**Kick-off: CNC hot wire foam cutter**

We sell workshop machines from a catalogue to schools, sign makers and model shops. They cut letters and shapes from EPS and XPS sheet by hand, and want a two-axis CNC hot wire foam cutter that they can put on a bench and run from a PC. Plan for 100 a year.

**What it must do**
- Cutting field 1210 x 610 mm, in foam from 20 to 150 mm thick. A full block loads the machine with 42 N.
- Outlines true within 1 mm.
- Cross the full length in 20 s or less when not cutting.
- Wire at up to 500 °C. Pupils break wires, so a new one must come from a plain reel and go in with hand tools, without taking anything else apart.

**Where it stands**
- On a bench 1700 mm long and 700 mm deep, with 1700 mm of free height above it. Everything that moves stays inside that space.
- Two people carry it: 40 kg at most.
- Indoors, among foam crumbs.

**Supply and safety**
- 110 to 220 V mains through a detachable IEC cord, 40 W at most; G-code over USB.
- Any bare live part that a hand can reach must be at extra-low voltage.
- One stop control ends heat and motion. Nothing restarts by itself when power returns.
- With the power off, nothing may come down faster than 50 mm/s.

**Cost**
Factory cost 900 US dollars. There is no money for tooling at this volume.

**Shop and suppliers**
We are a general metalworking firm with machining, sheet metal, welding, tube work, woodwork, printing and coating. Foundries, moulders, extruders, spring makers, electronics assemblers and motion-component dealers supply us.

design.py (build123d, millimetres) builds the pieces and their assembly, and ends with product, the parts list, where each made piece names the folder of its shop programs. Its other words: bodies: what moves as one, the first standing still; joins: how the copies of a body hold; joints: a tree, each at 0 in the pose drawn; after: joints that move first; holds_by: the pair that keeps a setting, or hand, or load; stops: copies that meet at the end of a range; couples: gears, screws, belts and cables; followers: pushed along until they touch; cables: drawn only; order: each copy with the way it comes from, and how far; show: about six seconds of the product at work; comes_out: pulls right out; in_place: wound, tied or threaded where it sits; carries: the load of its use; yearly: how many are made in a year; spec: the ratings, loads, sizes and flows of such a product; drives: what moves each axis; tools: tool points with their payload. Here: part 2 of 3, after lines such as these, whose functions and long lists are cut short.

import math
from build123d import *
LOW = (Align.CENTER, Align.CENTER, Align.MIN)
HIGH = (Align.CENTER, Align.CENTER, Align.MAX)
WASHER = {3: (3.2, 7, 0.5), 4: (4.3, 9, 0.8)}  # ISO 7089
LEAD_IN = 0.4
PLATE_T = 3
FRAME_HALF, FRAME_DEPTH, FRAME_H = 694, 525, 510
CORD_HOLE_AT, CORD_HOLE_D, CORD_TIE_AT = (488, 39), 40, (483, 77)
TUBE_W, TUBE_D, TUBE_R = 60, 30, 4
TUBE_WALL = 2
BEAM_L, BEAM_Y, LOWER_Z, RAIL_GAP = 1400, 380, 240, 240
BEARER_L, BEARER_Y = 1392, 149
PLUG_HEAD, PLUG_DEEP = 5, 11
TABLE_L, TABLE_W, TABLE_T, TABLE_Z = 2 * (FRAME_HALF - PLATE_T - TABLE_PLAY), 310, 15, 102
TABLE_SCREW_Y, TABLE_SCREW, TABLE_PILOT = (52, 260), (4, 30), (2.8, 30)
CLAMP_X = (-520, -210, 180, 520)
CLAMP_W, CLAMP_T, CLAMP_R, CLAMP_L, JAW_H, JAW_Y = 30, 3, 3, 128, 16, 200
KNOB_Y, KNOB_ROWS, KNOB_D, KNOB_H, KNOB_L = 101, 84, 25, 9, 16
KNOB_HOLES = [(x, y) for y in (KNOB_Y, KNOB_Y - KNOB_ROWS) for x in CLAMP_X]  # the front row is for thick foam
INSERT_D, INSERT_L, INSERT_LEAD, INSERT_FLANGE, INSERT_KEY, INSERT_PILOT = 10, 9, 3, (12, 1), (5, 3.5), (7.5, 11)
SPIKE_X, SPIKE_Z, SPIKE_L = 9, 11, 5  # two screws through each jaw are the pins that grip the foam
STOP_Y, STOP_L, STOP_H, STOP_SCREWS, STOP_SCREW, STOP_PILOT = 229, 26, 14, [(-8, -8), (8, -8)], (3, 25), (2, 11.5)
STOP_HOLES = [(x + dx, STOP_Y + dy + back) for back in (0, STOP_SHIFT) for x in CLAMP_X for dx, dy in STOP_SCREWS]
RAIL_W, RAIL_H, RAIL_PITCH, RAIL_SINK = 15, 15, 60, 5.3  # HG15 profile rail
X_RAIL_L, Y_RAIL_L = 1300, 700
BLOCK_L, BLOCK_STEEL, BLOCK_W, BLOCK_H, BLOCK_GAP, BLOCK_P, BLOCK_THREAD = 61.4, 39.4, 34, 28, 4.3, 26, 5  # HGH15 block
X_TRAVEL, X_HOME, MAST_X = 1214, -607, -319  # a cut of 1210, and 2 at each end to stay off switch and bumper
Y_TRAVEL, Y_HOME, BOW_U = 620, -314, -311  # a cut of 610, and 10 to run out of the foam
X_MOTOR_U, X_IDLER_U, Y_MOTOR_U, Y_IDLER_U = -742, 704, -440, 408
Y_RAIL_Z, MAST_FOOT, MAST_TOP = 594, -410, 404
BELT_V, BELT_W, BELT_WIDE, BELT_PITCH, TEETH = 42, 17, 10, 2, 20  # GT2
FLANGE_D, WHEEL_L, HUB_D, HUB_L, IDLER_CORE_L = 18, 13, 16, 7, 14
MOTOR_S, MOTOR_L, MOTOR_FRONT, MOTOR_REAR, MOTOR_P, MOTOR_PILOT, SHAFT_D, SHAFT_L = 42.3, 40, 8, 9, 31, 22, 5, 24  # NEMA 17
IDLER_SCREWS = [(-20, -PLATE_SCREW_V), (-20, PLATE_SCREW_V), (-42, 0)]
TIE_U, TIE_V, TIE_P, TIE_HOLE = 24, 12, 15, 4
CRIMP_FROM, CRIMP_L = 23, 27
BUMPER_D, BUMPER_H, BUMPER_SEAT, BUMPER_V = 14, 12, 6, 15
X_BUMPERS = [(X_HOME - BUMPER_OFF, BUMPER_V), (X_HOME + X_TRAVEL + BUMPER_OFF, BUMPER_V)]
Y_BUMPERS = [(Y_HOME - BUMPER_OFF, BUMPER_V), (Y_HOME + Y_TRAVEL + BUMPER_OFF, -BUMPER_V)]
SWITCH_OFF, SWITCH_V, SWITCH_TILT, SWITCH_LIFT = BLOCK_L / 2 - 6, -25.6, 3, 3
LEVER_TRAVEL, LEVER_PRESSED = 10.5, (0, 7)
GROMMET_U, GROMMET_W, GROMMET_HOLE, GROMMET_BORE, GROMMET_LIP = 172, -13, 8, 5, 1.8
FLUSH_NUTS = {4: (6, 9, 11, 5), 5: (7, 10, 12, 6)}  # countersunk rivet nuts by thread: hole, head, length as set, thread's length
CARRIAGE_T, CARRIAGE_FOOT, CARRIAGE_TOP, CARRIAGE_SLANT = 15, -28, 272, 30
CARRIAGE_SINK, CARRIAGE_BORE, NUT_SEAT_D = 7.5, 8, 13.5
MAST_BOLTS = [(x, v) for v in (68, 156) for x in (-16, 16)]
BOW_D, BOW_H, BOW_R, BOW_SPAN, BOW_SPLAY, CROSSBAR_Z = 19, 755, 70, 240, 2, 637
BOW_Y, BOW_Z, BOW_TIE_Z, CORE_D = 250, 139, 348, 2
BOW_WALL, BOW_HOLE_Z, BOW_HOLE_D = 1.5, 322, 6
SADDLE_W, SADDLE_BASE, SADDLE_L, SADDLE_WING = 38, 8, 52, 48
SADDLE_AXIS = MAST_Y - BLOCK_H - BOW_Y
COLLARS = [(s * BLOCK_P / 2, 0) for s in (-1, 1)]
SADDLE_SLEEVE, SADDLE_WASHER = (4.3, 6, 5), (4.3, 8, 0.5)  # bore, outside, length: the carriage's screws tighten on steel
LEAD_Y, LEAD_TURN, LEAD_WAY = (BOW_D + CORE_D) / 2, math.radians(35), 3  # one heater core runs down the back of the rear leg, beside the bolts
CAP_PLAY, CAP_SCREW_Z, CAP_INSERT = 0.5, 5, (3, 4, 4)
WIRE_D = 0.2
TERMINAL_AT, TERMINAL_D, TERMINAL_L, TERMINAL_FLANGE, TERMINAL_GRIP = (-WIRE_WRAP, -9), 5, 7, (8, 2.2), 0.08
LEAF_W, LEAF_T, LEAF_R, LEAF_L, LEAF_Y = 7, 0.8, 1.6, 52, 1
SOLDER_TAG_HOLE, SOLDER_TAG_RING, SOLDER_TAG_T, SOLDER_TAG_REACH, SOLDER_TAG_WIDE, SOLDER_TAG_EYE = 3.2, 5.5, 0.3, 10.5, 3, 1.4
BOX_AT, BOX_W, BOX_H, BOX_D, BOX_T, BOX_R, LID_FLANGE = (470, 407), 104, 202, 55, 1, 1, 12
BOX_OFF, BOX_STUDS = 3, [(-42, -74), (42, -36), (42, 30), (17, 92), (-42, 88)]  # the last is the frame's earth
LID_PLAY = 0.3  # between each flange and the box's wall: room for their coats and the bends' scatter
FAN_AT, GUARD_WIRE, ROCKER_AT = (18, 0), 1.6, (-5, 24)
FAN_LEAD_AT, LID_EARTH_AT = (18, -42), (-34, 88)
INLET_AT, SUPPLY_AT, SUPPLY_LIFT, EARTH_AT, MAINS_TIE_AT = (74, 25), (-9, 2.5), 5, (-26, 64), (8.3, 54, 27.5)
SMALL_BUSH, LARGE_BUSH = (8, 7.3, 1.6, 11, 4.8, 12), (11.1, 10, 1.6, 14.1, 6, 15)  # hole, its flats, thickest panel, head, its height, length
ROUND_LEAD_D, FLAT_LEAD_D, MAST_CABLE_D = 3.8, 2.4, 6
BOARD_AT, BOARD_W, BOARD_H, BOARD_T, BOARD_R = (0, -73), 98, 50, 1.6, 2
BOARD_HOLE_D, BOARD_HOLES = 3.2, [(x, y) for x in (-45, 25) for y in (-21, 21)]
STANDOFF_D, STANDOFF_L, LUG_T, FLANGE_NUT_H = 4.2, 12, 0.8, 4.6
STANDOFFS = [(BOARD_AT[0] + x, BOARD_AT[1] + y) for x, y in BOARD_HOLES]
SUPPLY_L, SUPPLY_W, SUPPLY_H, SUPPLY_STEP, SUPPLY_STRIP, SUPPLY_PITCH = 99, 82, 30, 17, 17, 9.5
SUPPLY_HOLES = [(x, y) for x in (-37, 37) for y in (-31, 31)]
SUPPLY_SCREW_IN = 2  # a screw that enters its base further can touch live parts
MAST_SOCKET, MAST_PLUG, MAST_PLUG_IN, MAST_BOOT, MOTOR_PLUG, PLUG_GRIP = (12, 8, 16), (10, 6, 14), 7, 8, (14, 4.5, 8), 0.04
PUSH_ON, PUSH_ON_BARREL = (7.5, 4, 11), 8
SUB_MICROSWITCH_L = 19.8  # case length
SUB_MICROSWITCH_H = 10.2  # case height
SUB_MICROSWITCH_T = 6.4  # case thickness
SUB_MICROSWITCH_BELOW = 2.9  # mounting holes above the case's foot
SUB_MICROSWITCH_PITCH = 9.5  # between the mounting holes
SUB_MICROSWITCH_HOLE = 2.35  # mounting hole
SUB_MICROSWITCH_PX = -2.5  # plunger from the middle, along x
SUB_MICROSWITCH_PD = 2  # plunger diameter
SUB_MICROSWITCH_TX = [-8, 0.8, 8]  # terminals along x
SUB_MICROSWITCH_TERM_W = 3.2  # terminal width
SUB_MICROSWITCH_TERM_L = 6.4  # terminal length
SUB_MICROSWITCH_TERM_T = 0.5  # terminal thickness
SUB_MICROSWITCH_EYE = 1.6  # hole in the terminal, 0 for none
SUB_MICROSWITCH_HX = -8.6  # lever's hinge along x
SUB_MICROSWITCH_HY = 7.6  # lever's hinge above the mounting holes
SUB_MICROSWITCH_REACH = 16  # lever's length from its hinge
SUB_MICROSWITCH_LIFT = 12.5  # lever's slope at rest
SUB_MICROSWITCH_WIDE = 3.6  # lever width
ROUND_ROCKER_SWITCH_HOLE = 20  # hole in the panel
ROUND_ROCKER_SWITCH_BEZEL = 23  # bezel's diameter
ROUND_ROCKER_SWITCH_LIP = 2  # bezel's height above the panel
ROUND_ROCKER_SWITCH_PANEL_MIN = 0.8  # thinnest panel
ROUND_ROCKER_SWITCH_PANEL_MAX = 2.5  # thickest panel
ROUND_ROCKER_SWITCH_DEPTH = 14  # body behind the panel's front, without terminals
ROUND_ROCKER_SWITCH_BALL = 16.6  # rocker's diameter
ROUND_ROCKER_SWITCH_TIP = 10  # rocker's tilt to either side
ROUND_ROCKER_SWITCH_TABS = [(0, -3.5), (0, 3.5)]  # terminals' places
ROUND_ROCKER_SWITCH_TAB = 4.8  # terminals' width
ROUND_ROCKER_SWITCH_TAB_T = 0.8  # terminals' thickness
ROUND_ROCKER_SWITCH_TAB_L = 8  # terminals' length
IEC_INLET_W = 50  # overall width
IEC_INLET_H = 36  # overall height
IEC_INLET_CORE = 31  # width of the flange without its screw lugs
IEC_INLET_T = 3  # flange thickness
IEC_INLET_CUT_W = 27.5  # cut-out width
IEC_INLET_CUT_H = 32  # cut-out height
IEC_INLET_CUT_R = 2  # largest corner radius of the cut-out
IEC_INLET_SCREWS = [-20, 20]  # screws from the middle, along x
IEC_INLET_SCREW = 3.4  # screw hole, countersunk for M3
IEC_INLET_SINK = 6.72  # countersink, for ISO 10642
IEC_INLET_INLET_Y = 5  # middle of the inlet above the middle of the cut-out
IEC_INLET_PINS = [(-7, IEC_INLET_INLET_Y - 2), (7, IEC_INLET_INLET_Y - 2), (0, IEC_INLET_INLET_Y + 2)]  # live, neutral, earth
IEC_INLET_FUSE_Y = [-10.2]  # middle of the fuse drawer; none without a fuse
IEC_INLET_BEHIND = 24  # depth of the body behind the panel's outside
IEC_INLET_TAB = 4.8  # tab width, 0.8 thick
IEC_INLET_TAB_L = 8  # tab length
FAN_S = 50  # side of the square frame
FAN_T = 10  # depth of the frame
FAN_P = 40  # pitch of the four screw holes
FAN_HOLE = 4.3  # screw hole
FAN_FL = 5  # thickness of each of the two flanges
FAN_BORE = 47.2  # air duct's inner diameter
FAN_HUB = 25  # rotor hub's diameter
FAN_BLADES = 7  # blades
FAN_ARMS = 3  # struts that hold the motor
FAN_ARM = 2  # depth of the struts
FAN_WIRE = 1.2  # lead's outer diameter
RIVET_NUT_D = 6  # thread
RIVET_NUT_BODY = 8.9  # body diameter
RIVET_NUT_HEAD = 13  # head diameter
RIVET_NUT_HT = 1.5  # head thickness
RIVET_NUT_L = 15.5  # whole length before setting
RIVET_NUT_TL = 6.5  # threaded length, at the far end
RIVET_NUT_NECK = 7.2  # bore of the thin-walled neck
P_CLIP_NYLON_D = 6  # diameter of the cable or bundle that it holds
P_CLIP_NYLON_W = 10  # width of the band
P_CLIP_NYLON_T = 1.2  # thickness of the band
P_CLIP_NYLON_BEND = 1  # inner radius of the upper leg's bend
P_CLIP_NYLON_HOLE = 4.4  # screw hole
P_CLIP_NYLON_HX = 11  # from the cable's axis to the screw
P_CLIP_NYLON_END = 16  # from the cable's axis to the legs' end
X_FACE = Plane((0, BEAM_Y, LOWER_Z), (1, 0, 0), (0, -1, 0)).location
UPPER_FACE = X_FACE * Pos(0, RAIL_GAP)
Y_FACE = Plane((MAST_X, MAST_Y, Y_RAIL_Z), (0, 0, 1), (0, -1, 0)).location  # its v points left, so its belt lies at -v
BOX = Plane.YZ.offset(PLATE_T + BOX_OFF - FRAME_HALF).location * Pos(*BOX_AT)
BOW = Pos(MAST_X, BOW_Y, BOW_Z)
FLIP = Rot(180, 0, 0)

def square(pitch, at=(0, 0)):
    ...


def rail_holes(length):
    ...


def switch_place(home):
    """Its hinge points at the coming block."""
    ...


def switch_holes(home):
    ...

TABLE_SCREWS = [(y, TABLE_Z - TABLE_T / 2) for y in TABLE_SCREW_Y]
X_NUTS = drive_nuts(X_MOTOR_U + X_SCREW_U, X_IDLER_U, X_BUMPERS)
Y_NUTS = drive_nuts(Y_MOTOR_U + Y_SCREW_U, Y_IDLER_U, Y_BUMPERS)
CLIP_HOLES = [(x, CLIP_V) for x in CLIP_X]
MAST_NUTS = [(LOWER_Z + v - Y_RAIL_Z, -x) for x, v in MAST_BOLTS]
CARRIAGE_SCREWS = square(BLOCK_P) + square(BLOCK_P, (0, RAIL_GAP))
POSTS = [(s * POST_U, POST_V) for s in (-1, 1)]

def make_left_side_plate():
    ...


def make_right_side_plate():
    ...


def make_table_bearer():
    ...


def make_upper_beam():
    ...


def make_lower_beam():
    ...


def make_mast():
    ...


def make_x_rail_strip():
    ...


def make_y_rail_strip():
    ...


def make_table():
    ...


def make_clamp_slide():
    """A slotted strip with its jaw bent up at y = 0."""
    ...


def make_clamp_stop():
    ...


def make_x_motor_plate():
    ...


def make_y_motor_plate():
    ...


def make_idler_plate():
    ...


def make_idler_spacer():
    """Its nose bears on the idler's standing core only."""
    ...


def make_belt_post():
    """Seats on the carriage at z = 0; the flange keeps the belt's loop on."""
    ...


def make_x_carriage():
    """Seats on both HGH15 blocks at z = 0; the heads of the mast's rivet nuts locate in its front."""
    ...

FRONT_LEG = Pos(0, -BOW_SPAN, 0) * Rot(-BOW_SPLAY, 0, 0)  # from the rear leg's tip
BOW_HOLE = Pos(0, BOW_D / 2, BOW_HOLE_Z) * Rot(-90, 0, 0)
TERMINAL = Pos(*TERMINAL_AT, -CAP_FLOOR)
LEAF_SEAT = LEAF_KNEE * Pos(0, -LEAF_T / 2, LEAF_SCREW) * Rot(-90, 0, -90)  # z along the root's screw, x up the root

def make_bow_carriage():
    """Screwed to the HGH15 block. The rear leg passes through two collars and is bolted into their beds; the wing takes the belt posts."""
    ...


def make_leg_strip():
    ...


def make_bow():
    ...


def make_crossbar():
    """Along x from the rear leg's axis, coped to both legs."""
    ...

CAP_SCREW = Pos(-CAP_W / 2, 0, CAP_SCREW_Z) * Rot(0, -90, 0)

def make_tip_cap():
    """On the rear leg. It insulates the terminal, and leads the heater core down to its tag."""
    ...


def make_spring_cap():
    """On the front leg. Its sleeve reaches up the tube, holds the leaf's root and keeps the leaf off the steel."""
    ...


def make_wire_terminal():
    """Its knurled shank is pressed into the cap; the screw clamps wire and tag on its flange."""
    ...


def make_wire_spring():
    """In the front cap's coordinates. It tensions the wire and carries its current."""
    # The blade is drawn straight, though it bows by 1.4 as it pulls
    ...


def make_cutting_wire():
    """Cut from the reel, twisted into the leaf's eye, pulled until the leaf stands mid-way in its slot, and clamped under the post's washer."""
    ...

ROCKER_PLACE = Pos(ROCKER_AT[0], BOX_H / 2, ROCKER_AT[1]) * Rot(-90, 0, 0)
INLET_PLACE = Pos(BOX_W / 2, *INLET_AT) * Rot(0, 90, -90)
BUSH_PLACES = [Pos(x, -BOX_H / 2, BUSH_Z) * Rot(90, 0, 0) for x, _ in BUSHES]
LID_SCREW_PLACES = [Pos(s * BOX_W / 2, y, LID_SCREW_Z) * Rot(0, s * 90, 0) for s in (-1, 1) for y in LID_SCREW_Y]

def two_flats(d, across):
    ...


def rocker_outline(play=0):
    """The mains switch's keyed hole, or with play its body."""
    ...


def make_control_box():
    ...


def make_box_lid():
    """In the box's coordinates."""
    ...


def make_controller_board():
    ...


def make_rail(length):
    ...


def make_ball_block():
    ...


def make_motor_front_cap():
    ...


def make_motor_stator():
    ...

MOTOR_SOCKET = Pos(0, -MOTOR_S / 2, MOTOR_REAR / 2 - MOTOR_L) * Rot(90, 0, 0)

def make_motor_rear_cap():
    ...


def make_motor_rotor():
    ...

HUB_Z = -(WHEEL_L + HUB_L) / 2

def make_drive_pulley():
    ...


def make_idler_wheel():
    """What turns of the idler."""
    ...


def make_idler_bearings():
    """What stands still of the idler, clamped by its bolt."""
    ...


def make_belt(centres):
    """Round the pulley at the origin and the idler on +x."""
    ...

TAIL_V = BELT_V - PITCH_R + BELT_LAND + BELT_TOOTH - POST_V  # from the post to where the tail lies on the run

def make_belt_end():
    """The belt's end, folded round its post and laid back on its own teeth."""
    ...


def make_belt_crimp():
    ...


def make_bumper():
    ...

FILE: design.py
def make_tube_plug():
    inside = (TUBE_W - 2 * TUBE_WALL, TUBE_D - 2 * TUBE_WALL)
    with BuildPart() as plug:
        with BuildSketch():
            RectangleRounded(TUBE_W, TUBE_D, TUBE_R)
        extrude(amount=PLUG_HEAD)
        fillet(plug.edges().group_by(Axis.Z)[-1], 2)
        Box(inside[0] - 2.4, inside[1] - 2.4, PLUG_DEEP, align=HIGH)
        with BuildSketch(*[Plane.XY.offset(-z) for z in (3, 6, 9)]):  # ribs
            RectangleRounded(*inside, TUBE_R - TUBE_WALL)
        extrude(amount=0.9)
        Box(inside[0] - 5.6, inside[1] - 5.6, PLUG_DEEP, align=HIGH, mode=Mode.SUBTRACT)
    return plug.part


def make_clamp_knob():
    with BuildPart() as knob:
        Cylinder(KNOB_D / 2, KNOB_H, align=LOW)
        fillet(knob.edges().group_by(Axis.Z)[-1], 2)
        with PolarLocations(KNOB_D / 2 + 0.4, 20):
            Cylinder(1, KNOB_H, align=LOW, mode=Mode.SUBTRACT)
        with Locations((0, 0, KNOB_H)):
            Hole(4, 0.6)
        Cylinder(5 / 2, KNOB_L, align=HIGH)
    return knob.part


# ---------------------------------------------------------------- bought electrics

SUPPLY_TERMINALS = [(SUPPLY_L / 2 - SUPPLY_STEP / 2, 3 - SUPPLY_W / 2 + (k + 0.5) * SUPPLY_PITCH) for k in range(5)]  # L, N, earth, 0 V, 12 V


def make_power_supply():
    middle = SUPPLY_TERMINALS[2]
    with BuildPart() as supply:
        Box(SUPPLY_L, SUPPLY_W, 1.5, align=LOW)
        with Locations((-SUPPLY_STEP / 2, 0)):
            Box(SUPPLY_L - SUPPLY_STEP, SUPPLY_W, SUPPLY_H, align=LOW)
            with Locations((0, 0, SUPPLY_H)), GridLocations(8, 8, 8, 8):
                Hole(2.5, 1)  # vents
        with Locations((middle[0] - 1, middle[1])):
            Box(SUPPLY_STEP - 2, 5 * SUPPLY_PITCH, SUPPLY_STRIP, align=LOW)
            with GridLocations(0, SUPPLY_PITCH, 1, 6):
                Box(SUPPLY_STEP - 2, 1.5, SUPPLY_STRIP + 8, align=LOW)  # barriers
        with Locations(*[(*at, SUPPLY_STRIP) for at in SUPPLY_TERMINALS]):
            Cylinder(3.3, 2.5, align=LOW)
        with Locations(*SUPPLY_HOLES):
            Cylinder(3, 5, align=LOW)
            Hole(3 / 2, 4)
    return supply.part


def make_fan_guard():
    reach = FAN_P / math.sqrt(2)
    with BuildPart() as guard:
        with BuildSketch():
            for turn in (45, -45):
                Rectangle(2 * reach, GUARD_WIRE, rotation=turn)
            with Locations(*square(FAN_P)):
                Circle(FAN_HOLE / 2 + GUARD_WIRE)
                Circle(FAN_HOLE / 2, mode=Mode.SUBTRACT)
        extrude(amount=GUARD_WIRE)
        with Locations((0, 0, 1.3 * GUARD_WIRE)):
            for r in (5, 11, 17, 23):
                Torus(r, GUARD_WIRE / 2)
    return guard.part


def make_grommet(hole, bore, panel):
    with BuildPart() as grommet:
        with Locations((0, 0, 0), (0, 0, -panel - GROMMET_LIP)):
            Cylinder(hole / 2 + 2, GROMMET_LIP, align=LOW)
        fillet(grommet.edges().filter_by(GeomType.CIRCLE), 0.7)
        Cylinder(hole / 2, panel, align=HIGH)
        Hole(bore / 2)
    return grommet.part


def make_cord_bush(size, cord):
    """Its two halves close on a cord (width, height) and snap into a hole with two flats."""
    hole, flats, panel, head, head_t, length = size
    tail, neck = length - head_t, panel + 0.1
    with BuildPart() as bush:
        Cylinder(hole / 2 - 0.1, neck, align=HIGH)
        with Locations((0, 0, -tail)):
            Cone(hole / 2 - 0.9, hole / 2 + 0.5, tail - neck, align=LOW)  # the barb
        Box(2 * hole, flats - 0.2, 2 * length, mode=Mode.INTERSECT)
        extrude(two_flats(head, flats + 2.4), head_t)
        fillet(bush.faces().sort_by(Axis.Z)[-1].edges(), 0.8)
        with BuildSketch():
            RectangleRounded(*cord, min(cord) / 2 - 0.01)
        extrude(amount=length, both=True, mode=Mode.SUBTRACT)
        Box(2 * hole, 0.3, tail, align=HIGH, mode=Mode.SUBTRACT)
        Box(head, 0.3, head_t, align=(Align.MAX, Align.CENTER, Align.MIN), mode=Mode.SUBTRACT)  # the head's other side is the hinge
    return bush.part


def make_cable_tie(bundle):
    """Through two holes in a plate that lies on z = 0, round a bundle under it that runs along x."""
    width = TIE_P - TIE_HOLE + 1
    with BuildPart() as tie:
        with BuildSketch(Plane.YZ), Locations((0, (PLATE_T - bundle) / 2)):
            RectangleRounded(width + 2, PLATE_T + bundle + 2, 1)
            Rectangle(width, PLATE_T + bundle, mode=Mode.SUBTRACT)
        extrude(amount=2.5 / 2, both=True)
        with Locations((0, 3, -bundle)):
            Box(4.5, 4.5, 3.5, align=HIGH)  # the ratchet head
    return tie.part


def make_bundle_tie(*rounds):
    """Drawn tight round tubes or cores (x, y, diameter) that run along z; its head lies on +x."""
    with BuildSketch() as bundle:
        for x, y, d in rounds:
            with Locations((x, y)):
                Circle(d / 2)
        make_hull()
    with BuildPart() as tie:
        with BuildSketch():
            add(bundle.sketch)
            offset(amount=1)
            add(bundle.sketch, mode=Mode.SUBTRACT)
        extrude(amount=2.5 / 2, both=True)
        with Locations((max(x + d / 2 for x, _, d in rounds) + 0.1, 0)), Locations(Rot(0, 90, 0)):
            Box(4.7, 5, 3.6, align=LOW)
            with Locations((0, 0, 1)):
                Box(3.1, 3, 3.6, align=LOW, mode=Mode.SUBTRACT)
            Box(2.5, 1, 3.6, align=LOW)  # the tail, cut flush
    return tie.part


def make_plug(width, height, length):
    """A plug's housing, from its mating face along z."""
    with BuildPart() as plug:
        Box(width, height, length, align=LOW)
        chamfer(plug.edges().group_by(Axis.Z)[0], 0.4)
    return plug.part


def make_mast_plug():
    with BuildPart() as plug:
        add(make_plug(*MAST_PLUG))
        with Locations((0, 0, MAST_PLUG[2])):
            Cone(3.8, 3.4, MAST_BOOT, align=LOW)  # the boot, moulded onto the cable
    return plug.part


def make_mast_socket():
    with BuildPart() as socket:
        Box(*MAST_SOCKET, align=HIGH)
        Box(MAST_PLUG[0] - PLUG_GRIP, MAST_PLUG[1] - PLUG_GRIP, MAST_PLUG_IN, align=HIGH, mode=Mode.SUBTRACT)
    return socket.part


def make_usb_plug():
    """USB-A; its lead enters at the origin."""
    with BuildPart() as plug:
        Cone(2.4, 3.2, 9, align=LOW)
        with BuildSketch(Plane.XY.offset(9)):
            RectangleRounded(16, 8, 2.4)
        extrude(amount=19)
        with BuildSketch(Plane.XY.offset(28)):
            Rectangle(12, 4.5)
            with Locations((0, 1)):
                Rectangle(11.4, 1.9, mode=Mode.SUBTRACT)
        extrude(amount=12)
    return plug.part


def make_earth_lug():
    with BuildPart() as lug:
        Cylinder(4, LUG_T, align=LOW)
        with Locations((5, 0)):
            Box(8, 3, LUG_T, align=LOW)
        with Locations(Pos(8, 0, 2.2) * Rot(0, 90, 0)):
            Cylinder(2.1, 8, align=LOW)
        Hole(4.3 / 2)
    return lug.part


def make_push_on():
    """A receptacle in its insulating sleeve. The wire enters at the origin, and the tab from +z."""
    width, height, length = PUSH_ON
    with BuildPart() as sleeve:
        Cylinder(height / 2 - 0.1, PUSH_ON_BARREL, align=LOW)
        with Locations((0, 0, PUSH_ON_BARREL + length)):
            Box(width, height, length, align=HIGH)
            fillet(sleeve.edges().filter_by(Axis.Z).group_by(Axis.Z)[-1], 1)
            Box(ROUND_ROCKER_SWITCH_TAB - PLUG_GRIP, ROUND_ROCKER_SWITCH_TAB_T - PLUG_GRIP, ROUND_ROCKER_SWITCH_TAB_L, align=HIGH, mode=Mode.SUBTRACT)
    return sleeve.part


def make_solder_tag():
    with BuildPart() as tag:
        with BuildSketch():
            Circle(SOLDER_TAG_RING / 2)
            with Locations((SOLDER_TAG_REACH / 2, 0)):
                SlotCenterToCenter(SOLDER_TAG_REACH, SOLDER_TAG_WIDE)
        extrude(amount=SOLDER_TAG_T)
        Hole(SOLDER_TAG_HOLE / 2)
        with Locations((SOLDER_TAG_REACH, 0)):
            Hole(SOLDER_TAG_EYE / 2)
    return tag.part


# ---------------------------------------------------------------- standard fasteners

def shank(d, length, point):
    with BuildPart() as pin:
        Cylinder(d / 2, length - point[1], align=HIGH)
        with Locations((0, 0, -length)):
            Cone(point[0] / 2, d / 2, point[1], align=LOW)
    return pin.part


def hexagon(across, z):
    with BuildSketch(Plane.XY.offset(z)) as sketch:
        RegularPolygon(across / 2, 6, major_radius=False)
    return sketch.sketch


def cross_recess(d, z):
    with BuildSketch(Plane.XY.offset(z)) as sketch:
        Rectangle(d, d / 4)
        Rectangle(d / 4, d)
    return sketch.sketch


def make_cap_screw(d, length):
    """ISO 4762"""
    head, key = {2: (3.8, 1.5), 3: (5.5, 2.5), 4: (7, 3), 5: (8.5, 4), 6: (10, 5)}[d]
    with BuildPart() as screw:
        Cylinder(head / 2, d, align=LOW)
        chamfer(screw.edges().group_by(Axis.Z)[-1], d / 10)
        add(shank(d, length, (0.76 * d, 0.12 * d)))
        extrude(hexagon(key, d), -0.55 * d, mode=Mode.SUBTRACT)
    return screw.part


def make_button_screw(d, length):
    """ISO 7380"""
    with BuildPart() as screw:
        with BuildSketch(Plane.XZ):
            with BuildLine():
                Polyline((0.4 * d, 0.55 * d), (0, 0.55 * d), (0, 0), (0.95 * d, 0), (0.95 * d, 0.08 * d))
                RadiusArc((0.4 * d, 0.55 * d), (0.95 * d, 0.08 * d), d)
            make_face()
        revolve()
        add(shank(d, length, (0.76 * d, 0.12 * d)))
        extrude(hexagon((d + 1) / 2, 0.55 * d), -0.35 * d, mode=Mode.SUBTRACT)
    return screw.part


def make_countersunk_screw(d, length):
    """ISO 10642"""
    with BuildPart() as screw:
        Cone(d / 2, 1.12 * d, 0.62 * d, align=HIGH)
        add(shank(d, length, (0.8 * d, 0.1 * d)))
        extrude(hexagon((d + 1) / 2, 0), -0.44 * d, mode=Mode.SUBTRACT)
    return screw.part


def make_set_screw(d, length):
    """ISO 4026"""
    with BuildPart() as screw:
        add(shank(d, length, (0.76 * d, 0.12 * d)))
        extrude(hexagon(d / 2, 0), -0.39 * length, mode=Mode.SUBTRACT)
    return screw.part


def make_wood_screw(d, length):
    with BuildPart() as screw:
        Cone(d / 2, d, d / 2, align=HIGH)
        add(shank(d, length, (0.3, 1.2 * d)))
        extrude(cross_recess(d, 0), -0.4 * d, mode=Mode.SUBTRACT)
    return screw.part


def make_tapping_screw(d, length):
    with BuildPart() as screw:
        Cylinder(0.95 * d, 0.83 * d, align=LOW)
        fillet(screw.edges().group_by(Axis.Z)[-1], d / 3)
        add(shank(d, length, (0.2 * d, 0.8 * d)))
        extrude(cross_recess(d, 0.83 * d), -0.45 * d, mode=Mode.SUBTRACT)
    return screw.part


def make_lock_nut(d):
    """ISO 10511"""
    across, thread, collar, height = {3: (5.5, 2.4, 4.9, 4), 5: (8, 4.7, 7.2, 6.2)}[d]
    with BuildPart() as nut:
        extrude(hexagon(across, 0), thread)
        Cylinder(collar / 2, height, align=LOW)
        Hole(d / 2)
    return nut.part


def make_flange_nut():
    """M4, with locking teeth under its flange"""
    with BuildPart() as nut:
        extrude(hexagon(7, 0), FLANGE_NUT_H)
        Cylinder(10 / 2, 0.8, align=LOW)
        with Locations((0, 0, 0.8)):
            Cone(10 / 2, 6.8 / 2, 0.7, align=LOW)
        Hole(4 / 2)
    return nut.part


def make_flush_nut(d):
    # At its length as set, without the collar that folds out behind the wall
    hole, head, length, thread = FLUSH_NUTS[d]
    with BuildPart() as nut:
        Cone(d / 2, head / 2, (head - d) / 2, align=HIGH)
        add(shank(hole, length, (hole - 2 * LEAD_IN, LEAD_IN)))
        CounterBoreHole(d / 2, 0.4 * hole, length - thread)
    return nut.part


def make_weld_stud():
    """ISO 13918 PT, M4 x 12"""
    with BuildPart() as stud:
        add(make_stud(12))
        Cylinder(5.5 / 2, 1, align=LOW)
    return stud.part


def make_ring(bore, outside, length, align=LOW):
    """Washers, spacers, standoffs and inserts"""
    with BuildPart() as ring:
        Cylinder(outside / 2, length, align=align)
        Hole(bore / 2)
    return ring.part


def make_table_insert():
    """M5 inside, wood thread outside"""
    with BuildPart() as insert:
        Cylinder(INSERT_FLANGE[0] / 2, INSERT_FLANGE[1], align=LOW)
        add(shank(INSERT_D, INSERT_L, (7, 1.5)))
        Hole(5 / 2)
        extrude(hexagon(INSERT_KEY[0] + 0.2, INSERT_FLANGE[1]), -INSERT_KEY[1], mode=Mode.SUBTRACT)
    return insert.part


def make_stud(length):
    with BuildPart() as stud:
        Cylinder(4 / 2, length, align=LOW)
        chamfer(stud.edges().group_by(Axis.Z)[-1], 0.48)
    return stud.part


# ---------------------------------------------------------------- catalogue units

SWITCH_HINGE = Pos(SUB_MICROSWITCH_HX, SUB_MICROSWITCH_HY, SUB_MICROSWITCH_T / 2)


def make_sub_microswitch_case():
    top = SUB_MICROSWITCH_H - SUB_MICROSWITCH_BELOW
    with BuildPart() as case:
        with Locations((0, top - SUB_MICROSWITCH_H / 2, SUB_MICROSWITCH_T / 2)):
            Box(SUB_MICROSWITCH_L, SUB_MICROSWITCH_H, SUB_MICROSWITCH_T)
        chamfer(case.edges().filter_by(Axis.Z), 0.4)
        with Locations((-SUB_MICROSWITCH_PITCH / 2, 0, SUB_MICROSWITCH_T / 2), (SUB_MICROSWITCH_PITCH / 2, 0, SUB_MICROSWITCH_T / 2)):
            Cylinder(SUB_MICROSWITCH_HOLE / 2, SUB_MICROSWITCH_T, mode=Mode.SUBTRACT)
        with Locations((SUB_MICROSWITCH_PX, top - 1.4, SUB_MICROSWITCH_T / 2)):
            Box(SUB_MICROSWITCH_PD + 0.9, 2.8, SUB_MICROSWITCH_PD + 0.1, mode=Mode.SUBTRACT)  # the plunger's guide
        with Locations(SWITCH_HINGE):
            Cylinder(0.65, SUB_MICROSWITCH_WIDE + 0.2, mode=Mode.SUBTRACT)  # groove for the lever's hinge
        with BuildSketch(Plane.XY.offset(SUB_MICROSWITCH_T - 1.2)):
            with Locations((0, top - SUB_MICROSWITCH_H / 2)):
                Rectangle(SUB_MICROSWITCH_L, SUB_MICROSWITCH_H)
                Rectangle(SUB_MICROSWITCH_L - 0.4, SUB_MICROSWITCH_H - 0.4, mode=Mode.SUBTRACT)
        extrude(amount=0.15, mode=Mode.SUBTRACT)  # joint of case and cover
    return case.part


def make_sub_microswitch_lever():
    under = (SUB_MICROSWITCH_PX - SUB_MICROSWITCH_HX) * math.tan(math.radians(SUB_MICROSWITCH_LIFT)) + SUB_MICROSWITCH_HY  # the lever's height over the plunger
    foot = SUB_MICROSWITCH_H - SUB_MICROSWITCH_BELOW - 1
    with BuildPart() as lever:
        with Locations(SWITCH_HINGE * Rot(0, 0, SUB_MICROSWITCH_LIFT)):
            Cylinder(0.6, SUB_MICROSWITCH_WIDE)  # rolled end, the hinge
            with Locations((SUB_MICROSWITCH_REACH / 2, 0, 0)):
                Box(SUB_MICROSWITCH_REACH, 0.3, SUB_MICROSWITCH_WIDE)
        with Locations(Location((SUB_MICROSWITCH_PX, (under - 0.1 + foot) / 2, SUB_MICROSWITCH_T / 2), (90, 0, 0))):
            Cylinder(SUB_MICROSWITCH_PD / 2, under - 0.1 - foot)  # the plunger, which follows the lever
    return lever.part


def make_sub_microswitch_terminals():
    with BuildPart() as tabs:
        with Locations(*[(x, -SUB_MICROSWITCH_BELOW - SUB_MICROSWITCH_TERM_L / 2, SUB_MICROSWITCH_T / 2) for x in SUB_MICROSWITCH_TX]):
            Box(SUB_MICROSWITCH_TERM_T, SUB_MICROSWITCH_TERM_L, SUB_MICROSWITCH_TERM_W)
        if SUB_MICROSWITCH_EYE:
            with Locations(*[Location((x, -SUB_MICROSWITCH_BELOW - SUB_MICROSWITCH_TERM_L + 2.2, SUB_MICROSWITCH_T / 2), (0, 90, 0)) for x in SUB_MICROSWITCH_TX]):
                Cylinder(SUB_MICROSWITCH_EYE / 2, 2, mode=Mode.SUBTRACT)
    return tabs.part


def make_round_rocker_switch_body():
    r, down = ROUND_ROCKER_SWITCH_HOLE / 2 - 0.15, (Align.CENTER, Align.CENTER, Align.MAX)
    with BuildPart() as body:
        Cylinder(ROUND_ROCKER_SWITCH_BEZEL / 2, ROUND_ROCKER_SWITCH_LIP, align=(Align.CENTER, Align.CENTER, Align.MIN))
        fillet(body.edges().group_by(Axis.Z)[-1], ROUND_ROCKER_SWITCH_LIP / 2)
        extrude(rocker_outline(ROUND_ROCKER_SWITCH_HOLE / 2 - r), -ROUND_ROCKER_SWITCH_DEPTH)
        with BuildSketch(Plane.XZ):
            for s in (-1, 1):
                with BuildLine():
                    Polyline((s * (r - 1), -ROUND_ROCKER_SWITCH_PANEL_MIN), (s * (r + 0.15), -ROUND_ROCKER_SWITCH_PANEL_MIN), (s * (r + 0.9), -ROUND_ROCKER_SWITCH_PANEL_MAX - 0.4), (s * (r - 0.2), -ROUND_ROCKER_SWITCH_DEPTH + 1), (s * (r - 1), -ROUND_ROCKER_SWITCH_DEPTH + 1), close=True)
                make_face()
        extrude(amount=2.5, both=True)  # sprung wings: their slope grips the hole's back edge at any panel thickness
        Sphere(ROUND_ROCKER_SWITCH_BALL / 2 + 0.2, mode=Mode.SUBTRACT)  # the seat that the rocker tips in
        with Locations(*[(x, y, 0.5 - ROUND_ROCKER_SWITCH_DEPTH) for x, y in ROUND_ROCKER_SWITCH_TABS]):
            Box(ROUND_ROCKER_SWITCH_TAB, ROUND_ROCKER_SWITCH_TAB_T, ROUND_ROCKER_SWITCH_TAB_L + 0.5, align=down)
        with Locations(*[Location((x, y, 3 - ROUND_ROCKER_SWITCH_DEPTH - ROUND_ROCKER_SWITCH_TAB_L), (90, 0, 0)) for x, y in ROUND_ROCKER_SWITCH_TABS]):
            Cylinder(ROUND_ROCKER_SWITCH_TAB / 6, 2, mode=Mode.SUBTRACT)
    return body.part


def make_round_rocker_switch_rocker():
    r, up = ROUND_ROCKER_SWITCH_BALL / 2, ROUND_ROCKER_SWITCH_LIP - 0.2
    with BuildPart() as rocker:
        with Locations(Location((0, 0, 0), (ROUND_ROCKER_SWITCH_TIP, 0, 0))):
            Sphere(r)  # a ball cut to a rocker, so that it tips in its seat without a gap
            with Locations((0, 0, -r / 2)):
                Box(2 * r, 2 * r, r, align=(Align.CENTER, Align.CENTER, Align.MAX), mode=Mode.SUBTRACT)
            for side, align in ((1, Align.MIN), (-1, Align.MAX)):
                with Locations(Location((0, 0, up), (side * ROUND_ROCKER_SWITCH_TIP, 0, 0))):
                    Box(3 * r, 3 * r, 2 * r, align=(Align.CENTER, align, Align.MIN), mode=Mode.SUBTRACT)
            with Locations(Location((0, 0, up), (ROUND_ROCKER_SWITCH_TIP, 0, 0))):
                with Locations((0, r / 2, 0)):
                    Box(r / 12, r / 3, 0.4, mode=Mode.SUBTRACT)  # I
            with Locations(Location((0, 0, up), (-ROUND_ROCKER_SWITCH_TIP, 0, 0))):
                with Locations((0, -r / 2, 0)):
                    Torus(r / 6, r / 24, mode=Mode.SUBTRACT)  # O
    return rocker.part


def make_iec_inlet_inlet():
    floor = IEC_INLET_T - 16.5  # the pins stand on it
    with BuildPart() as inlet:
        with BuildSketch():
            RectangleRounded(IEC_INLET_CORE, IEC_INLET_H, 2)
            for x in IEC_INLET_SCREWS:
                with Locations((x, 0)):
                    Circle(IEC_INLET_W / 2 - abs(x))
            make_hull()
        extrude(amount=IEC_INLET_T)
        with BuildSketch():
            RectangleRounded(IEC_INLET_CUT_W - 0.4, IEC_INLET_CUT_H - 0.4, IEC_INLET_CUT_R + 0.3)
        extrude(amount=-IEC_INLET_BEHIND)
        with BuildSketch(Plane.XY.offset(IEC_INLET_T)):
            with Locations((0, IEC_INLET_INLET_Y)):
                Polygon((-12.3, -8.3), (12.3, -8.3), (12.3, 3.3), (7.3, 8.3), (-7.3, 8.3), (-12.3, 3.3), align=None)
        extrude(amount=-16.5, mode=Mode.SUBTRACT)
        with Locations(*[(*at, floor - 0.5) for at in IEC_INLET_PINS]):
            Box(2, 4, 15.5, align=(Align.CENTER, Align.CENTER, Align.MIN))
        with Locations(*[(*at, -IEC_INLET_BEHIND) for at in IEC_INLET_PINS]):
            Box(0.8, IEC_INLET_TAB, 2 * IEC_INLET_TAB_L)
        for x in IEC_INLET_SCREWS:
            with Locations((x, 0, IEC_INLET_T)):
                CounterSinkHole(IEC_INLET_SCREW / 2, IEC_INLET_SINK / 2, counter_sink_angle=90)
        for y in IEC_INLET_FUSE_Y:
            with BuildSketch(Plane.XY.offset(IEC_INLET_T)):
                with Locations((0, y)):
                    Rectangle(24, 8)
                    Rectangle(23, 7, mode=Mode.SUBTRACT)
                with Locations((0, y + 3)):
                    Rectangle(7, 2)  # notch to pull the drawer out
            extrude(amount=-1.5, mode=Mode.SUBTRACT)
    return inlet.part


def make_fan_frame():
    with BuildPart() as frame:
        with BuildSketch(Plane.XY, Plane.XY.offset(FAN_T - FAN_FL)):
            RectangleRounded(FAN_S, FAN_S, (FAN_S - FAN_P) * 0.42)
        extrude(amount=FAN_FL)
        with Locations((0, 0, FAN_T / 2)):
            Cylinder(FAN_S / 2 - 0.2, FAN_T)
            Cylinder(FAN_BORE / 2, FAN_T, mode=Mode.SUBTRACT)
        with Locations((0, 0, FAN_ARM / 2)):
            Cylinder(FAN_HUB / 2, FAN_ARM)  # motor's base, with the circuit board inside
        reach = (FAN_BORE + 1 - FAN_HUB) / 2 + 1
        for k in range(FAN_ARMS):
            with Locations(Location((0, 0, 0), (0, 0, 360 / FAN_ARMS * k - 90)) * Location((FAN_HUB / 2 - 1 + reach / 2, 0, FAN_ARM / 2))):
                Box(reach, 2 * FAN_WIRE + 1.4, FAN_ARM)
        with Locations(*[(x, y, FAN_T / 2) for x in (-FAN_P / 2, FAN_P / 2) for y in (-FAN_P / 2, FAN_P / 2)]):
            Cylinder(FAN_HOLE / 2, FAN_T, mode=Mode.SUBTRACT)
        with Locations((0, -FAN_HUB / 2 + 1 - FAN_S / 2, FAN_WIRE / 2)):
            Box(2 * FAN_WIRE + 0.1, FAN_S, FAN_WIRE + 0.1, mode=Mode.SUBTRACT)  # the leads' channel, out through the flange
    return frame.part


def make_fan_rotor():
    low, high = FAN_ARM + 0.4, FAN_T - 0.5
    tall, tip = high - low - 0.8, FAN_BORE / 2 - 0.012 * FAN_S - 0.1
    with BuildPart() as blade:
        for r, lean in ((FAN_HUB / 2 - 0.6, 48), (tip + 2, 28)):
            c, s = math.cos(math.radians(lean)), math.sin(math.radians(lean))
            half = tall / s / 2 * 0.94
            with BuildSketch(Plane((r, 0, (low + high) / 2), (0, c, s), (1, 0, 0))):
                with BuildLine():
                    ThreePointArc((-half, 0), (0, half * 0.14 + 0.5 + FAN_S / 150), (half, 0))
                    ThreePointArc((half, 0), (0, half * 0.14), (-half, 0))
                make_face()
        loft()
        with Locations((0, 0, (low + high) / 2)):
            Cylinder(tip, high - low, mode=Mode.INTERSECT)
    with BuildPart() as rotor:
        with Locations((0, 0, (low + high) / 2)):
            Cylinder(FAN_HUB / 2, high - low)
        fillet(rotor.edges().group_by(Axis.Z)[-1], FAN_HUB * 0.04)
        for k in range(FAN_BLADES):
            add(blade.part.rotate(Axis.Z, 360 / FAN_BLADES * k))
    return rotor.part


def make_rivet_nut_nut():
    # As sold, before its neck is folded
    with BuildPart() as nut:
        Cylinder(RIVET_NUT_HEAD / 2, RIVET_NUT_HT, align=(Align.CENTER, Align.CENTER, Align.MIN))
        Cylinder(RIVET_NUT_BODY / 2, RIVET_NUT_L - RIVET_NUT_HT, align=(Align.CENTER, Align.CENTER, Align.MAX))
        chamfer(nut.faces().sort_by(Axis.Z)[0].edges(), 0.4)
        with Locations((0, 0, (RIVET_NUT_HT - RIVET_NUT_L) / 2 - 0.3)):
            with PolarLocations(RIVET_NUT_BODY / 2, 24):  # straight knurl
                Box(0.3, 0.06 * RIVET_NUT_BODY, RIVET_NUT_L - RIVET_NUT_HT - 0.6, mode=Mode.SUBTRACT)
        Cylinder(RIVET_NUT_D / 2, 3 * RIVET_NUT_L, mode=Mode.SUBTRACT)
        with Locations((0, 0, RIVET_NUT_HT - RIVET_NUT_L + RIVET_NUT_TL)):  # the neck that folds
            Cylinder(RIVET_NUT_NECK / 2, RIVET_NUT_L, align=(Align.CENTER, Align.CENTER, Align.MIN), mode=Mode.SUBTRACT)
    return nut.part


def make_p_clip_nylon_band():
    r, b = P_CLIP_NYLON_D / 2 + P_CLIP_NYLON_T / 2, P_CLIP_NYLON_BEND + P_CLIP_NYLON_T / 2  # to the middle of the band: the loop, the upper leg's bend
    zl, zu = r + P_CLIP_NYLON_T / 2, 1.5 * P_CLIP_NYLON_T + 0.2
    fall = math.asin((zl - zu - b) / (r + b))
    xb = (r + b) * math.cos(fall)
    deg = math.degrees(fall)
    with BuildPart() as band:
        with BuildLine(Plane.XZ) as path:
            Line((P_CLIP_NYLON_END, P_CLIP_NYLON_T / 2), (0, P_CLIP_NYLON_T / 2))
            CenterArc((0, zl), r, -90, -270 - deg)
            CenterArc((xb, zu + b), b, 180 - deg, 90 + deg)
            Line((xb, zu), (P_CLIP_NYLON_END, zu))
        with BuildSketch(Plane(origin=(P_CLIP_NYLON_END, 0, P_CLIP_NYLON_T / 2), x_dir=(0, 1, 0), z_dir=(-1, 0, 0))):
            Rectangle(P_CLIP_NYLON_W, P_CLIP_NYLON_T)
        sweep(path=path.line)
        with Locations((P_CLIP_NYLON_HX, 0)):
            Cylinder(P_CLIP_NYLON_HOLE / 2, 10, mode=Mode.SUBTRACT)
        fillet(band.edges().filter_by(Axis.Z).group_by(Axis.X)[-1], 0.4 * P_CLIP_NYLON_W)  # the legs' rounded ends
    return band.part


# ---------------------------------------------------------------- places; in each pair X comes first, then Y

def on(face, places, w=0):
    return [face * Pos(*at, w) for at in places]


LEFT_PLATE = Plane.YZ.offset(-FRAME_HALF).location
RIGHT_PLATE = Plane.YZ.offset(FRAME_HALF - PLATE_T).location
TABLE = Pos(0, 0, TABLE_Z)
BEARER = Pos(0, BEARER_Y, TABLE_Z - TABLE_T)
CARRIAGE = X_FACE * Pos(MAST_X, 0, BLOCK_H)
SADDLE = Y_FACE * Pos(BOW_U, 0, BLOCK_H)
MOTORS = [X_FACE * Pos(X_MOTOR_U, BELT_V), Y_FACE * Pos(Y_MOTOR_U, -BELT_V) * Rot(0, 0, 180)]
IDLERS = [X_FACE * Pos(X_IDLER_U, BELT_V), Y_FACE * Pos(Y_IDLER_U, -BELT_V)]
SWITCHES = [X_FACE * switch_place(X_HOME), Y_FACE * switch_place(Y_HOME)]
LEVERS = [switch * SWITCH_HINGE * Rot(0, 0, -pressed) * SWITCH_HINGE.inverse() for switch, pressed in zip(SWITCHES, LEVER_PRESSED)]
SWITCH_SCREWS = on(X_FACE, switch_holes(X_HOME)) + on(Y_FACE, switch_holes(Y_HOME))
PLATE_SCREWS = on(X_FACE, X_NUTS[5], PLATE_T) + on(Y_FACE, Y_NUTS[5], PLATE_T)
IDLER_FIXINGS = on(X_FACE * Pos(X_IDLER_U, 0), IDLER_SCREWS, PLATE_T) + on(Y_FACE * Pos(Y_IDLER_U, 0), IDLER_SCREWS, PLATE_T)
BUMPERS = on(X_FACE, X_BUMPERS) + on(Y_FACE, Y_BUMPERS)
POST_PLACES = on(CARRIAGE, POSTS) + on(SADDLE, [(u, -v) for u, v in POSTS])
BELT_ENDS = [post * Pos(0, 0, BELT_W - BLOCK_H) * turn for post, turn in zip(POST_PLACES, (Rot(0, 180, 0), Rot(), Rot(0, 0, 180), FLIP))]
TIES = [X_FACE * Pos(X_MOTOR_U + TIE_U, TIE_V), Y_FACE * Pos(Y_MOTOR_U + TIE_U, -TIE_V)]
CORD_TIE = LEFT_PLATE * Pos(*CORD_TIE_AT, PLATE_T) * FLIP * Rot(0, 0, 90)
CONNECTOR = TIES[1] * Pos(3 - MAST_SOCKET[2], 0, -MAST_SOCKET[1] / 2) * Rot(0, -90, 90)
TUBE_ENDS = [face * Pos(u, 0, -TUBE_D / 2) * Rot(0, math.copysign(90, u), 90) for face, u in (
    (BEARER, -BEARER_L / 2), (X_FACE, -BEAM_L / 2), (UPPER_FACE, -BEAM_L / 2),
    (BEARER, BEARER_L / 2), (X_FACE, BEAM_L / 2), (UPPER_FACE, BEAM_L / 2), (Y_FACE, MAST_TOP))]
RAILS = [(X_FACE, X_RAIL_L), (UPPER_FACE, X_RAIL_L), (Y_FACE, Y_RAIL_L)]
CLIPS = [place * FLIP * Rot(0, 0, -90) for place in on(X_FACE, CLIP_HOLES, -TUBE_D)]
GROMMET = Y_FACE * Pos(GROMMET_U, TUBE_W / 2, GROMMET_W) * Rot(-90, 0, 0)
CAPS = [BOW, BOW * FRONT_LEG]
LEAF_FIXING = CAPS[1] * LEAF_SEAT
TAGS = [BOW * TERMINAL * Pos(0, 0, -TERMINAL_FLANGE[1]) * FLIP * Rot(0, 0, -90), LEAF_FIXING * Pos(0, 0, LEAF_T)]
WIRE_CLAMP = TAGS[0] * Pos(0, 0, SOLDER_TAG_T + WIRE_D)

SUPPLY = BOX * Pos(*SUPPLY_AT, BOX_T + SUPPLY_LIFT) * Rot(0, 0, 90)
BOARD = BOX * Pos(*BOARD_AT, STANDOFF_L)
FAN = BOX * Pos(*FAN_AT, BOX_D + BOX_T)
EARTH = BOX * Pos(*EARTH_AT, BOX_T) * Rot(0, 0, 90)
BOND = EARTH * Pos(0, 0, LUG_T + FLANGE_NUT_H) * Rot(0, 0, 25)
FRAME_EARTH = BOX * Pos(*BOX_STUDS[-1], BOX_T) * Rot(0, 0, -90)
LID_EARTH = BOX * Pos(*LID_EARTH_AT, BOX_D) * FLIP * Rot(0, 0, 90)
LUGS = [EARTH, BOND, FRAME_EARTH, LID_EARTH]
INLET_SCREWS = on(BOX * INLET_PLACE, [(x, 0) for x in IEC_INLET_SCREWS])
PUSH_ONS = [tab * Pos(0, 0, -PUSH_ON[2] - PUSH_ON_BARREL) for tab in (  # the inlet's live, neutral and earth; the switch's output and input
    *[p * Rot(0, 0, 90) for p in on(BOX * INLET_PLACE, IEC_INLET_PINS, -IEC_INLET_BEHIND)],
    *on(BOX * ROCKER_PLACE, ROUND_ROCKER_SWITCH_TABS, -ROUND_ROCKER_SWITCH_DEPTH))]
TWIN = [(s * CORE_D / 2, 0, CORE_D) for s in (-1, 1)]
USB_PLUG = Pos(-580, 415, 4) * Rot(0, -90, 90)  # on the bench behind the table
PULLEY_SCREWS = [Pos(0, SHAFT_D / 2 - 0.5 + 5, BELT_W + HUB_Z) * Rot(-90, 0, 0), Pos(SHAFT_D / 2 + 5, 0, BELT_W + HUB_Z) * Rot(0, 90, 0)]  # the first bears on the flat


def each(places, piece, shift=Pos()):
    return [place * shift * piece for place in places]


if __name__ == "__main__":
    assembly = Compound(children=[
        LEFT_PLATE * make_left_side_plate(),  # Left side plate-1
        RIGHT_PLATE * make_right_side_plate(),  # Right side plate-1
        BEARER * make_table_bearer(),  # Table bearer-1
        X_FACE * make_lower_beam(),  # Lower beam-1
        UPPER_FACE * make_upper_beam(),  # Upper beam-1
        *each(TUBE_ENDS, make_tube_plug()),  # Tube plug
        TABLE * make_table(),  # Table-1
        *each([p * FLIP for p in on(LEFT_PLATE, TABLE_SCREWS)] + on(RIGHT_PLATE, TABLE_SCREWS, PLATE_T), make_wood_screw(*TABLE_SCREW)),  # Table screw
        *each(on(TABLE, KNOB_HOLES, -TABLE_T), make_table_insert(), FLIP),  # Table insert
        *each(on(TABLE, [(x, STOP_Y) for x in CLAMP_X]), make_clamp_stop()),  # Clamp stop
        *each(on(TABLE, STOP_HOLES[:8], STOP_H), make_wood_screw(*STOP_SCREW)),  # Stop screw
        *each(on(TABLE, [(x, JAW_Y) for x in CLAMP_X]), make_clamp_slide()),  # Clamp slide
        *each(on(TABLE, [(x + s * SPIKE_X, JAW_Y - CLAMP_T) for x in CLAMP_X for s in (-1, 1)], SPIKE_Z), make_button_screw(3, CLAMP_T + SPIKE_L), Rot(90, 0, 0)),  # Jaw screw
        *each(on(TABLE, KNOB_HOLES[:4], CLAMP_T), make_clamp_knob()),  # Clamp knob

        *each([X_FACE, UPPER_FACE], make_x_rail_strip(), Pos(0, 0, -TUBE_WALL)),  # X rail strip
        Y_FACE * Pos(0, 0, -TUBE_WALL) * make_y_rail_strip(),  # Y rail strip-1
        *each([X_FACE, UPPER_FACE], make_rail(X_RAIL_L)),  # X rail
        *each([X_FACE, UPPER_FACE], make_ball_block(), Pos(MAST_X, 0)),  # X block
        Y_FACE * make_rail(Y_RAIL_L),  # Y rail-1
        Y_FACE * Pos(BOW_U, 0) * make_ball_block(),  # Y block-1
        *each([p for face, length in RAILS for p in on(face, rail_holes(length), RAIL_H - RAIL_SINK)], make_cap_screw(4, 16)),  # Rail screw
        CARRIAGE * make_x_carriage(),  # X carriage-1
        *each(on(CARRIAGE, CARRIAGE_SCREWS, CARRIAGE_T - CARRIAGE_SINK), make_cap_screw(4, 12)),  # Block screw
        Y_FACE * make_mast(),  # Mast-1
        *each(on(Y_FACE, MAST_NUTS, -TUBE_D), make_rivet_nut_nut(), FLIP),  # Rivet nut
        *each(on(CARRIAGE, MAST_BOLTS), make_cap_screw(6, 30), FLIP),  # Mast bolt
        *each(on(X_FACE, X_NUTS[4]) + CLIPS + on(Y_FACE, Y_NUTS[4]), make_flush_nut(4)),  # Flush nut M4
        *each(PLATE_SCREWS, make_flush_nut(5), Pos(0, 0, -PLATE_T)),  # Flush nut M5
        *each(BUMPERS, make_bumper()),  # Bumper
        *each(BUMPERS, make_button_screw(4, 16), Pos(0, 0, BUMPER_SEAT)),  # Bumper screw
        *each(SWITCHES, make_sub_microswitch_case()),  # Home switch
        *each(LEVERS, make_sub_microswitch_lever()),  # Home switch lever
        *each(SWITCHES, make_sub_microswitch_terminals()),  # Home switch terminals
        *each(SWITCH_SCREWS, make_ring(2.2, 4, SWITCH_LIFT)),  # Switch spacer
        *each(SWITCH_SCREWS, make_cap_screw(2, 12), Pos(0, 0, SWITCH_LIFT + SUB_MICROSWITCH_T)),  # Switch screw

        X_FACE * Pos(X_MOTOR_U, 0) * make_x_motor_plate(),  # X motor plate-1
        Y_FACE * Pos(Y_MOTOR_U, 0) * make_y_motor_plate(),  # Y motor plate-1
        *each(PLATE_SCREWS, make_ring(5.3, 13, 1)),  # Plate washer
        *each(PLATE_SCREWS, make_button_screw(5, 16), Pos(0, 0, 1)),  # Motor plate screw
        *each(MOTORS, make_motor_front_cap()),  # Motor front cap
        *each(MOTORS, make_motor_stator()),  # Motor stator
        *each(MOTORS, make_motor_rear_cap()),  # Motor rear cap
        *each(MOTORS, make_motor_rotor()),  # Motor rotor
        *each(MOTORS, make_plug(*MOTOR_PLUG), MOTOR_SOCKET),  # Motor plug
        *each([p for motor in MOTORS for p in on(motor, square(MOTOR_P), PLATE_T)], make_button_screw(3, 6)),  # Motor screw
        *each(MOTORS, make_drive_pulley(), Pos(0, 0, BELT_W)),  # Drive pulley
        *each([motor * p for motor in MOTORS for p in PULLEY_SCREWS], make_set_screw(3, 5)),  # Pulley screw
        *each([X_FACE * Pos(X_IDLER_U, 0), Y_FACE * Pos(Y_IDLER_U, 0, PLATE_T) * FLIP], make_idler_plate()),  # Idler plate
        *each(IDLER_FIXINGS, make_ring(*WASHER[4])),  # Idler plate washer
        *each(IDLER_FIXINGS, make_button_screw(4, 16), Pos(0, 0, WASHER[4][2])),  # Idler plate screw
        *each(IDLERS, make_idler_spacer(), Pos(0, 0, PLATE_T)),  # Idler spacer
        *each(IDLERS, make_idler_wheel(), Pos(0, 0, BELT_W)),  # Idler wheel
        *each(IDLERS, make_idler_bearings(), Pos(0, 0, BELT_W)),  # Idler bearings
        *each(IDLERS, make_cap_screw(5, 35), Pos(0, 0, BELT_W + IDLER_CORE_L / 2)),  # Idler bolt
        *each(IDLERS, make_lock_nut(5), FLIP),  # Idler nut
        X_FACE * Pos(X_MOTOR_U, BELT_V, BELT_W - BELT_WIDE / 2) * make_belt(X_IDLER_U - X_MOTOR_U),  # X belt-1
        Y_FACE * Pos(Y_MOTOR_U, -BELT_V, BELT_W - BELT_WIDE / 2) * make_belt(Y_IDLER_U - Y_MOTOR_U),  # Y belt-1
        *each(BELT_ENDS, make_belt_end()),  # Belt end
        *each(BELT_ENDS, make_belt_crimp(), Pos(CRIMP_FROM, TAIL_V)),  # Belt crimp
        *each(POST_PLACES, make_belt_post()),  # Belt post
        *each(POST_PLACES[2:], make_ring(*WASHER[3]), Pos(0, 0, SADDLE_BASE)),  # Post washer
        *each(POST_PLACES[:2], make_cap_screw(3, 16), Pos(0, 0, CARRIAGE_T - CARRIAGE_SINK)),  # Post screw
        *each(POST_PLACES[2:], make_cap_screw(3, 16), Pos(0, 0, SADDLE_BASE + WASHER[3][2])),  # Post screw

        SADDLE * make_bow_carriage(),  # Bow carriage-1
        *each(on(SADDLE, square(BLOCK_P)), make_ring(*SADDLE_SLEEVE)),  # Carriage sleeve
        *each(on(SADDLE, square(BLOCK_P), SADDLE_SLEEVE[2]), make_ring(*SADDLE_WASHER)),  # Carriage washer
        *each(on(SADDLE, square(BLOCK_P), SADDLE_SLEEVE[2] + SADDLE_WASHER[2]), make_cap_screw(4, 10)),  # Carriage screw
        SADDLE * Pos(0, 0, SADDLE_BASE) * make_leg_strip(),  # Leg strip-1
        *each(on(SADDLE, COLLARS, SADDLE_AXIS + BOW_D / 2), make_cap_screw(4, 35)),  # Leg bolt
        BOW * make_bow(),  # Bow-1
        BOW * Pos(0, 0, CROSSBAR_Z) * Rot(0, 0, -90) * make_crossbar(),  # Crossbar-1
        BOW * BOW_HOLE * make_grommet(BOW_HOLE_D, 4.2, 3),  # Bow grommet-1
        BOW * Pos(0, 0, BOW_TIE_Z) * make_bundle_tie((0, 0, BOW_D), *[(x, LEAD_Y, d) for x, _, d in TWIN]),  # Bow tie-1
        CAPS[0] * make_tip_cap(),  # Tip cap-1
        CAPS[1] * make_spring_cap(),  # Spring cap-1
        *each([cap * CAP_SCREW for cap in CAPS] + [LEAF_FIXING], make_ring(*CAP_INSERT, HIGH)),  # Cap insert
        *each(CAPS, make_set_screw(3, 4), Pos(-BOW_D / 2 - 4, 0, CAP_SCREW_Z) * Rot(0, -90, 0)),  # Cap screw
        BOW * TERMINAL * make_wire_terminal(),  # Wire terminal-1
        CAPS[1] * make_wire_spring(),  # Wire spring-1
        *each(TAGS, make_solder_tag()),  # Solder tag
        WIRE_CLAMP * make_ring(*WASHER[3]),  # Terminal washer-1
        *each([WIRE_CLAMP * Pos(0, 0, WASHER[3][2]), TAGS[1] * Pos(0, 0, SOLDER_TAG_T)], make_button_screw(3, 6)),  # Terminal screw
        BOW * make_cutting_wire(),  # Cutting wire-1

        BOX * make_control_box(),  # Control box-1
        *each(on(BOX, BOX_STUDS, -BOX_OFF), make_weld_stud()),  # Weld stud
        *each(on(BOX, BOX_STUDS, -BOX_OFF), make_ring(6.2, 12, BOX_OFF)),  # Box spacer
        *each(on(BOX, BOX_STUDS[:-1], BOX_T), make_flange_nut()),  # Box nut
        SUPPLY * make_power_supply(),  # Power supply-1
        *each(on(SUPPLY, SUPPLY_HOLES, -SUPPLY_LIFT), make_ring(3.2, 6, SUPPLY_LIFT)),  # Supply spacer
        *each(on(SUPPLY, SUPPLY_HOLES, -SUPPLY_LIFT - BOX_T), make_button_screw(3, BOX_T + SUPPLY_LIFT + SUPPLY_SCREW_IN), FLIP),  # Supply screw
        *each(on(BOX, STANDOFFS), make_ring(3, STANDOFF_D, STANDOFF_L)),  # Standoff
        BOARD * make_controller_board(),  # Controller board-1
        *each(on(BOARD, BOARD_HOLES, BOARD_T), make_button_screw(3, 6)),  # Board screw
        *each([EARTH, LID_EARTH], make_stud(15), Pos(0, 0, -BOX_T)),  # Earth stud
        *each(LUGS, make_earth_lug()),  # Earth lug
        *each(LUGS, make_flange_nut(), Pos(0, 0, LUG_T)),  # Earth nut
        BOX * INLET_PLACE * make_iec_inlet_inlet(),  # Mains inlet-1
        *each(INLET_SCREWS, make_countersunk_screw(3, 10), Pos(0, 0, IEC_INLET_T)),  # Inlet screw
        *each(INLET_SCREWS, make_lock_nut(3), Pos(0, 0, -BOX_T) * FLIP),  # Inlet nut
        BOX * ROCKER_PLACE * make_round_rocker_switch_body(),  # Mains switch-1
        BOX * ROCKER_PLACE * make_round_rocker_switch_rocker(),  # Mains switch rocker-1
        *each(PUSH_ONS, make_push_on()),  # Push-on terminal
        BOX * Pos(*MAINS_TIE_AT) * Rot(0, -90, 0) * make_bundle_tie(*TWIN),  # Mains tie-1
        *each([BOX * p for p in BUSH_PLACES[::2]], make_cord_bush(SMALL_BUSH, (ROUND_LEAD_D, ROUND_LEAD_D))),  # Round lead bush
        BOX * BUSH_PLACES[1] * make_cord_bush(SMALL_BUSH, (5, 2.6)),  # Flat lead bush-1
        BOX * BUSH_PLACES[3] * make_cord_bush(LARGE_BUSH, (MAST_CABLE_D, MAST_CABLE_D)),  # Mast cable bush-1
        BOX * make_box_lid(),  # Box lid-1
        BOX * Pos(*FAN_LEAD_AT, BOX_D + BOX_T) * make_grommet(GROMMET_HOLE, GROMMET_BORE, BOX_T),  # Lid grommet-1
        *each([BOX * p for p in LID_SCREW_PLACES], make_tapping_screw(2.9, 6.5), Pos(0, 0, LID_PLAY + BOX_T)),  # Lid screw
        FAN * make_fan_frame(),  # Fan frame-1
        FAN * make_fan_rotor(),  # Fan rotor-1
        FAN * Pos(0, 0, FAN_T) * make_fan_guard(),  # Fan guard-1
        *each(on(FAN, square(FAN_P), FAN_T + GUARD_WIRE), make_button_screw(4, 20)),  # Fan screw
        *each(on(FAN, square(FAN_P), -BOX_T), make_flange_nut(), FLIP),  # Fan nut

        *each(CLIPS, make_p_clip_nylon_band(), Pos(-P_CLIP_NYLON_HX, 0)),  # Cable clip
        *each(CLIPS, make_button_screw(4, 16), Pos(0, 0, 2 * P_CLIP_NYLON_T + 0.2)),  # Clip screw
        *each([TIES[0], CORD_TIE], make_cable_tie(5)),  # Cable tie
        TIES[1] * make_cable_tie(MAST_SOCKET[1]),  # Socket tie-1
        CONNECTOR * make_mast_socket(),  # Mast socket-1
        CONNECTOR * Pos(0, 0, -MAST_PLUG_IN) * make_mast_plug(),  # Mast plug-1
        GROMMET * make_grommet(GROMMET_HOLE, GROMMET_BORE, TUBE_WALL),  # Mast grommet-1
        GROMMET * Pos(0, 0, -TUBE_WALL - GROMMET_LIP - 4.7 / 2) * Rot(0, 0, 90) * make_bundle_tie(*TWIN),  # Relief tie-1
        USB_PLUG * make_usb_plug(),  # USB plug-1
    ])
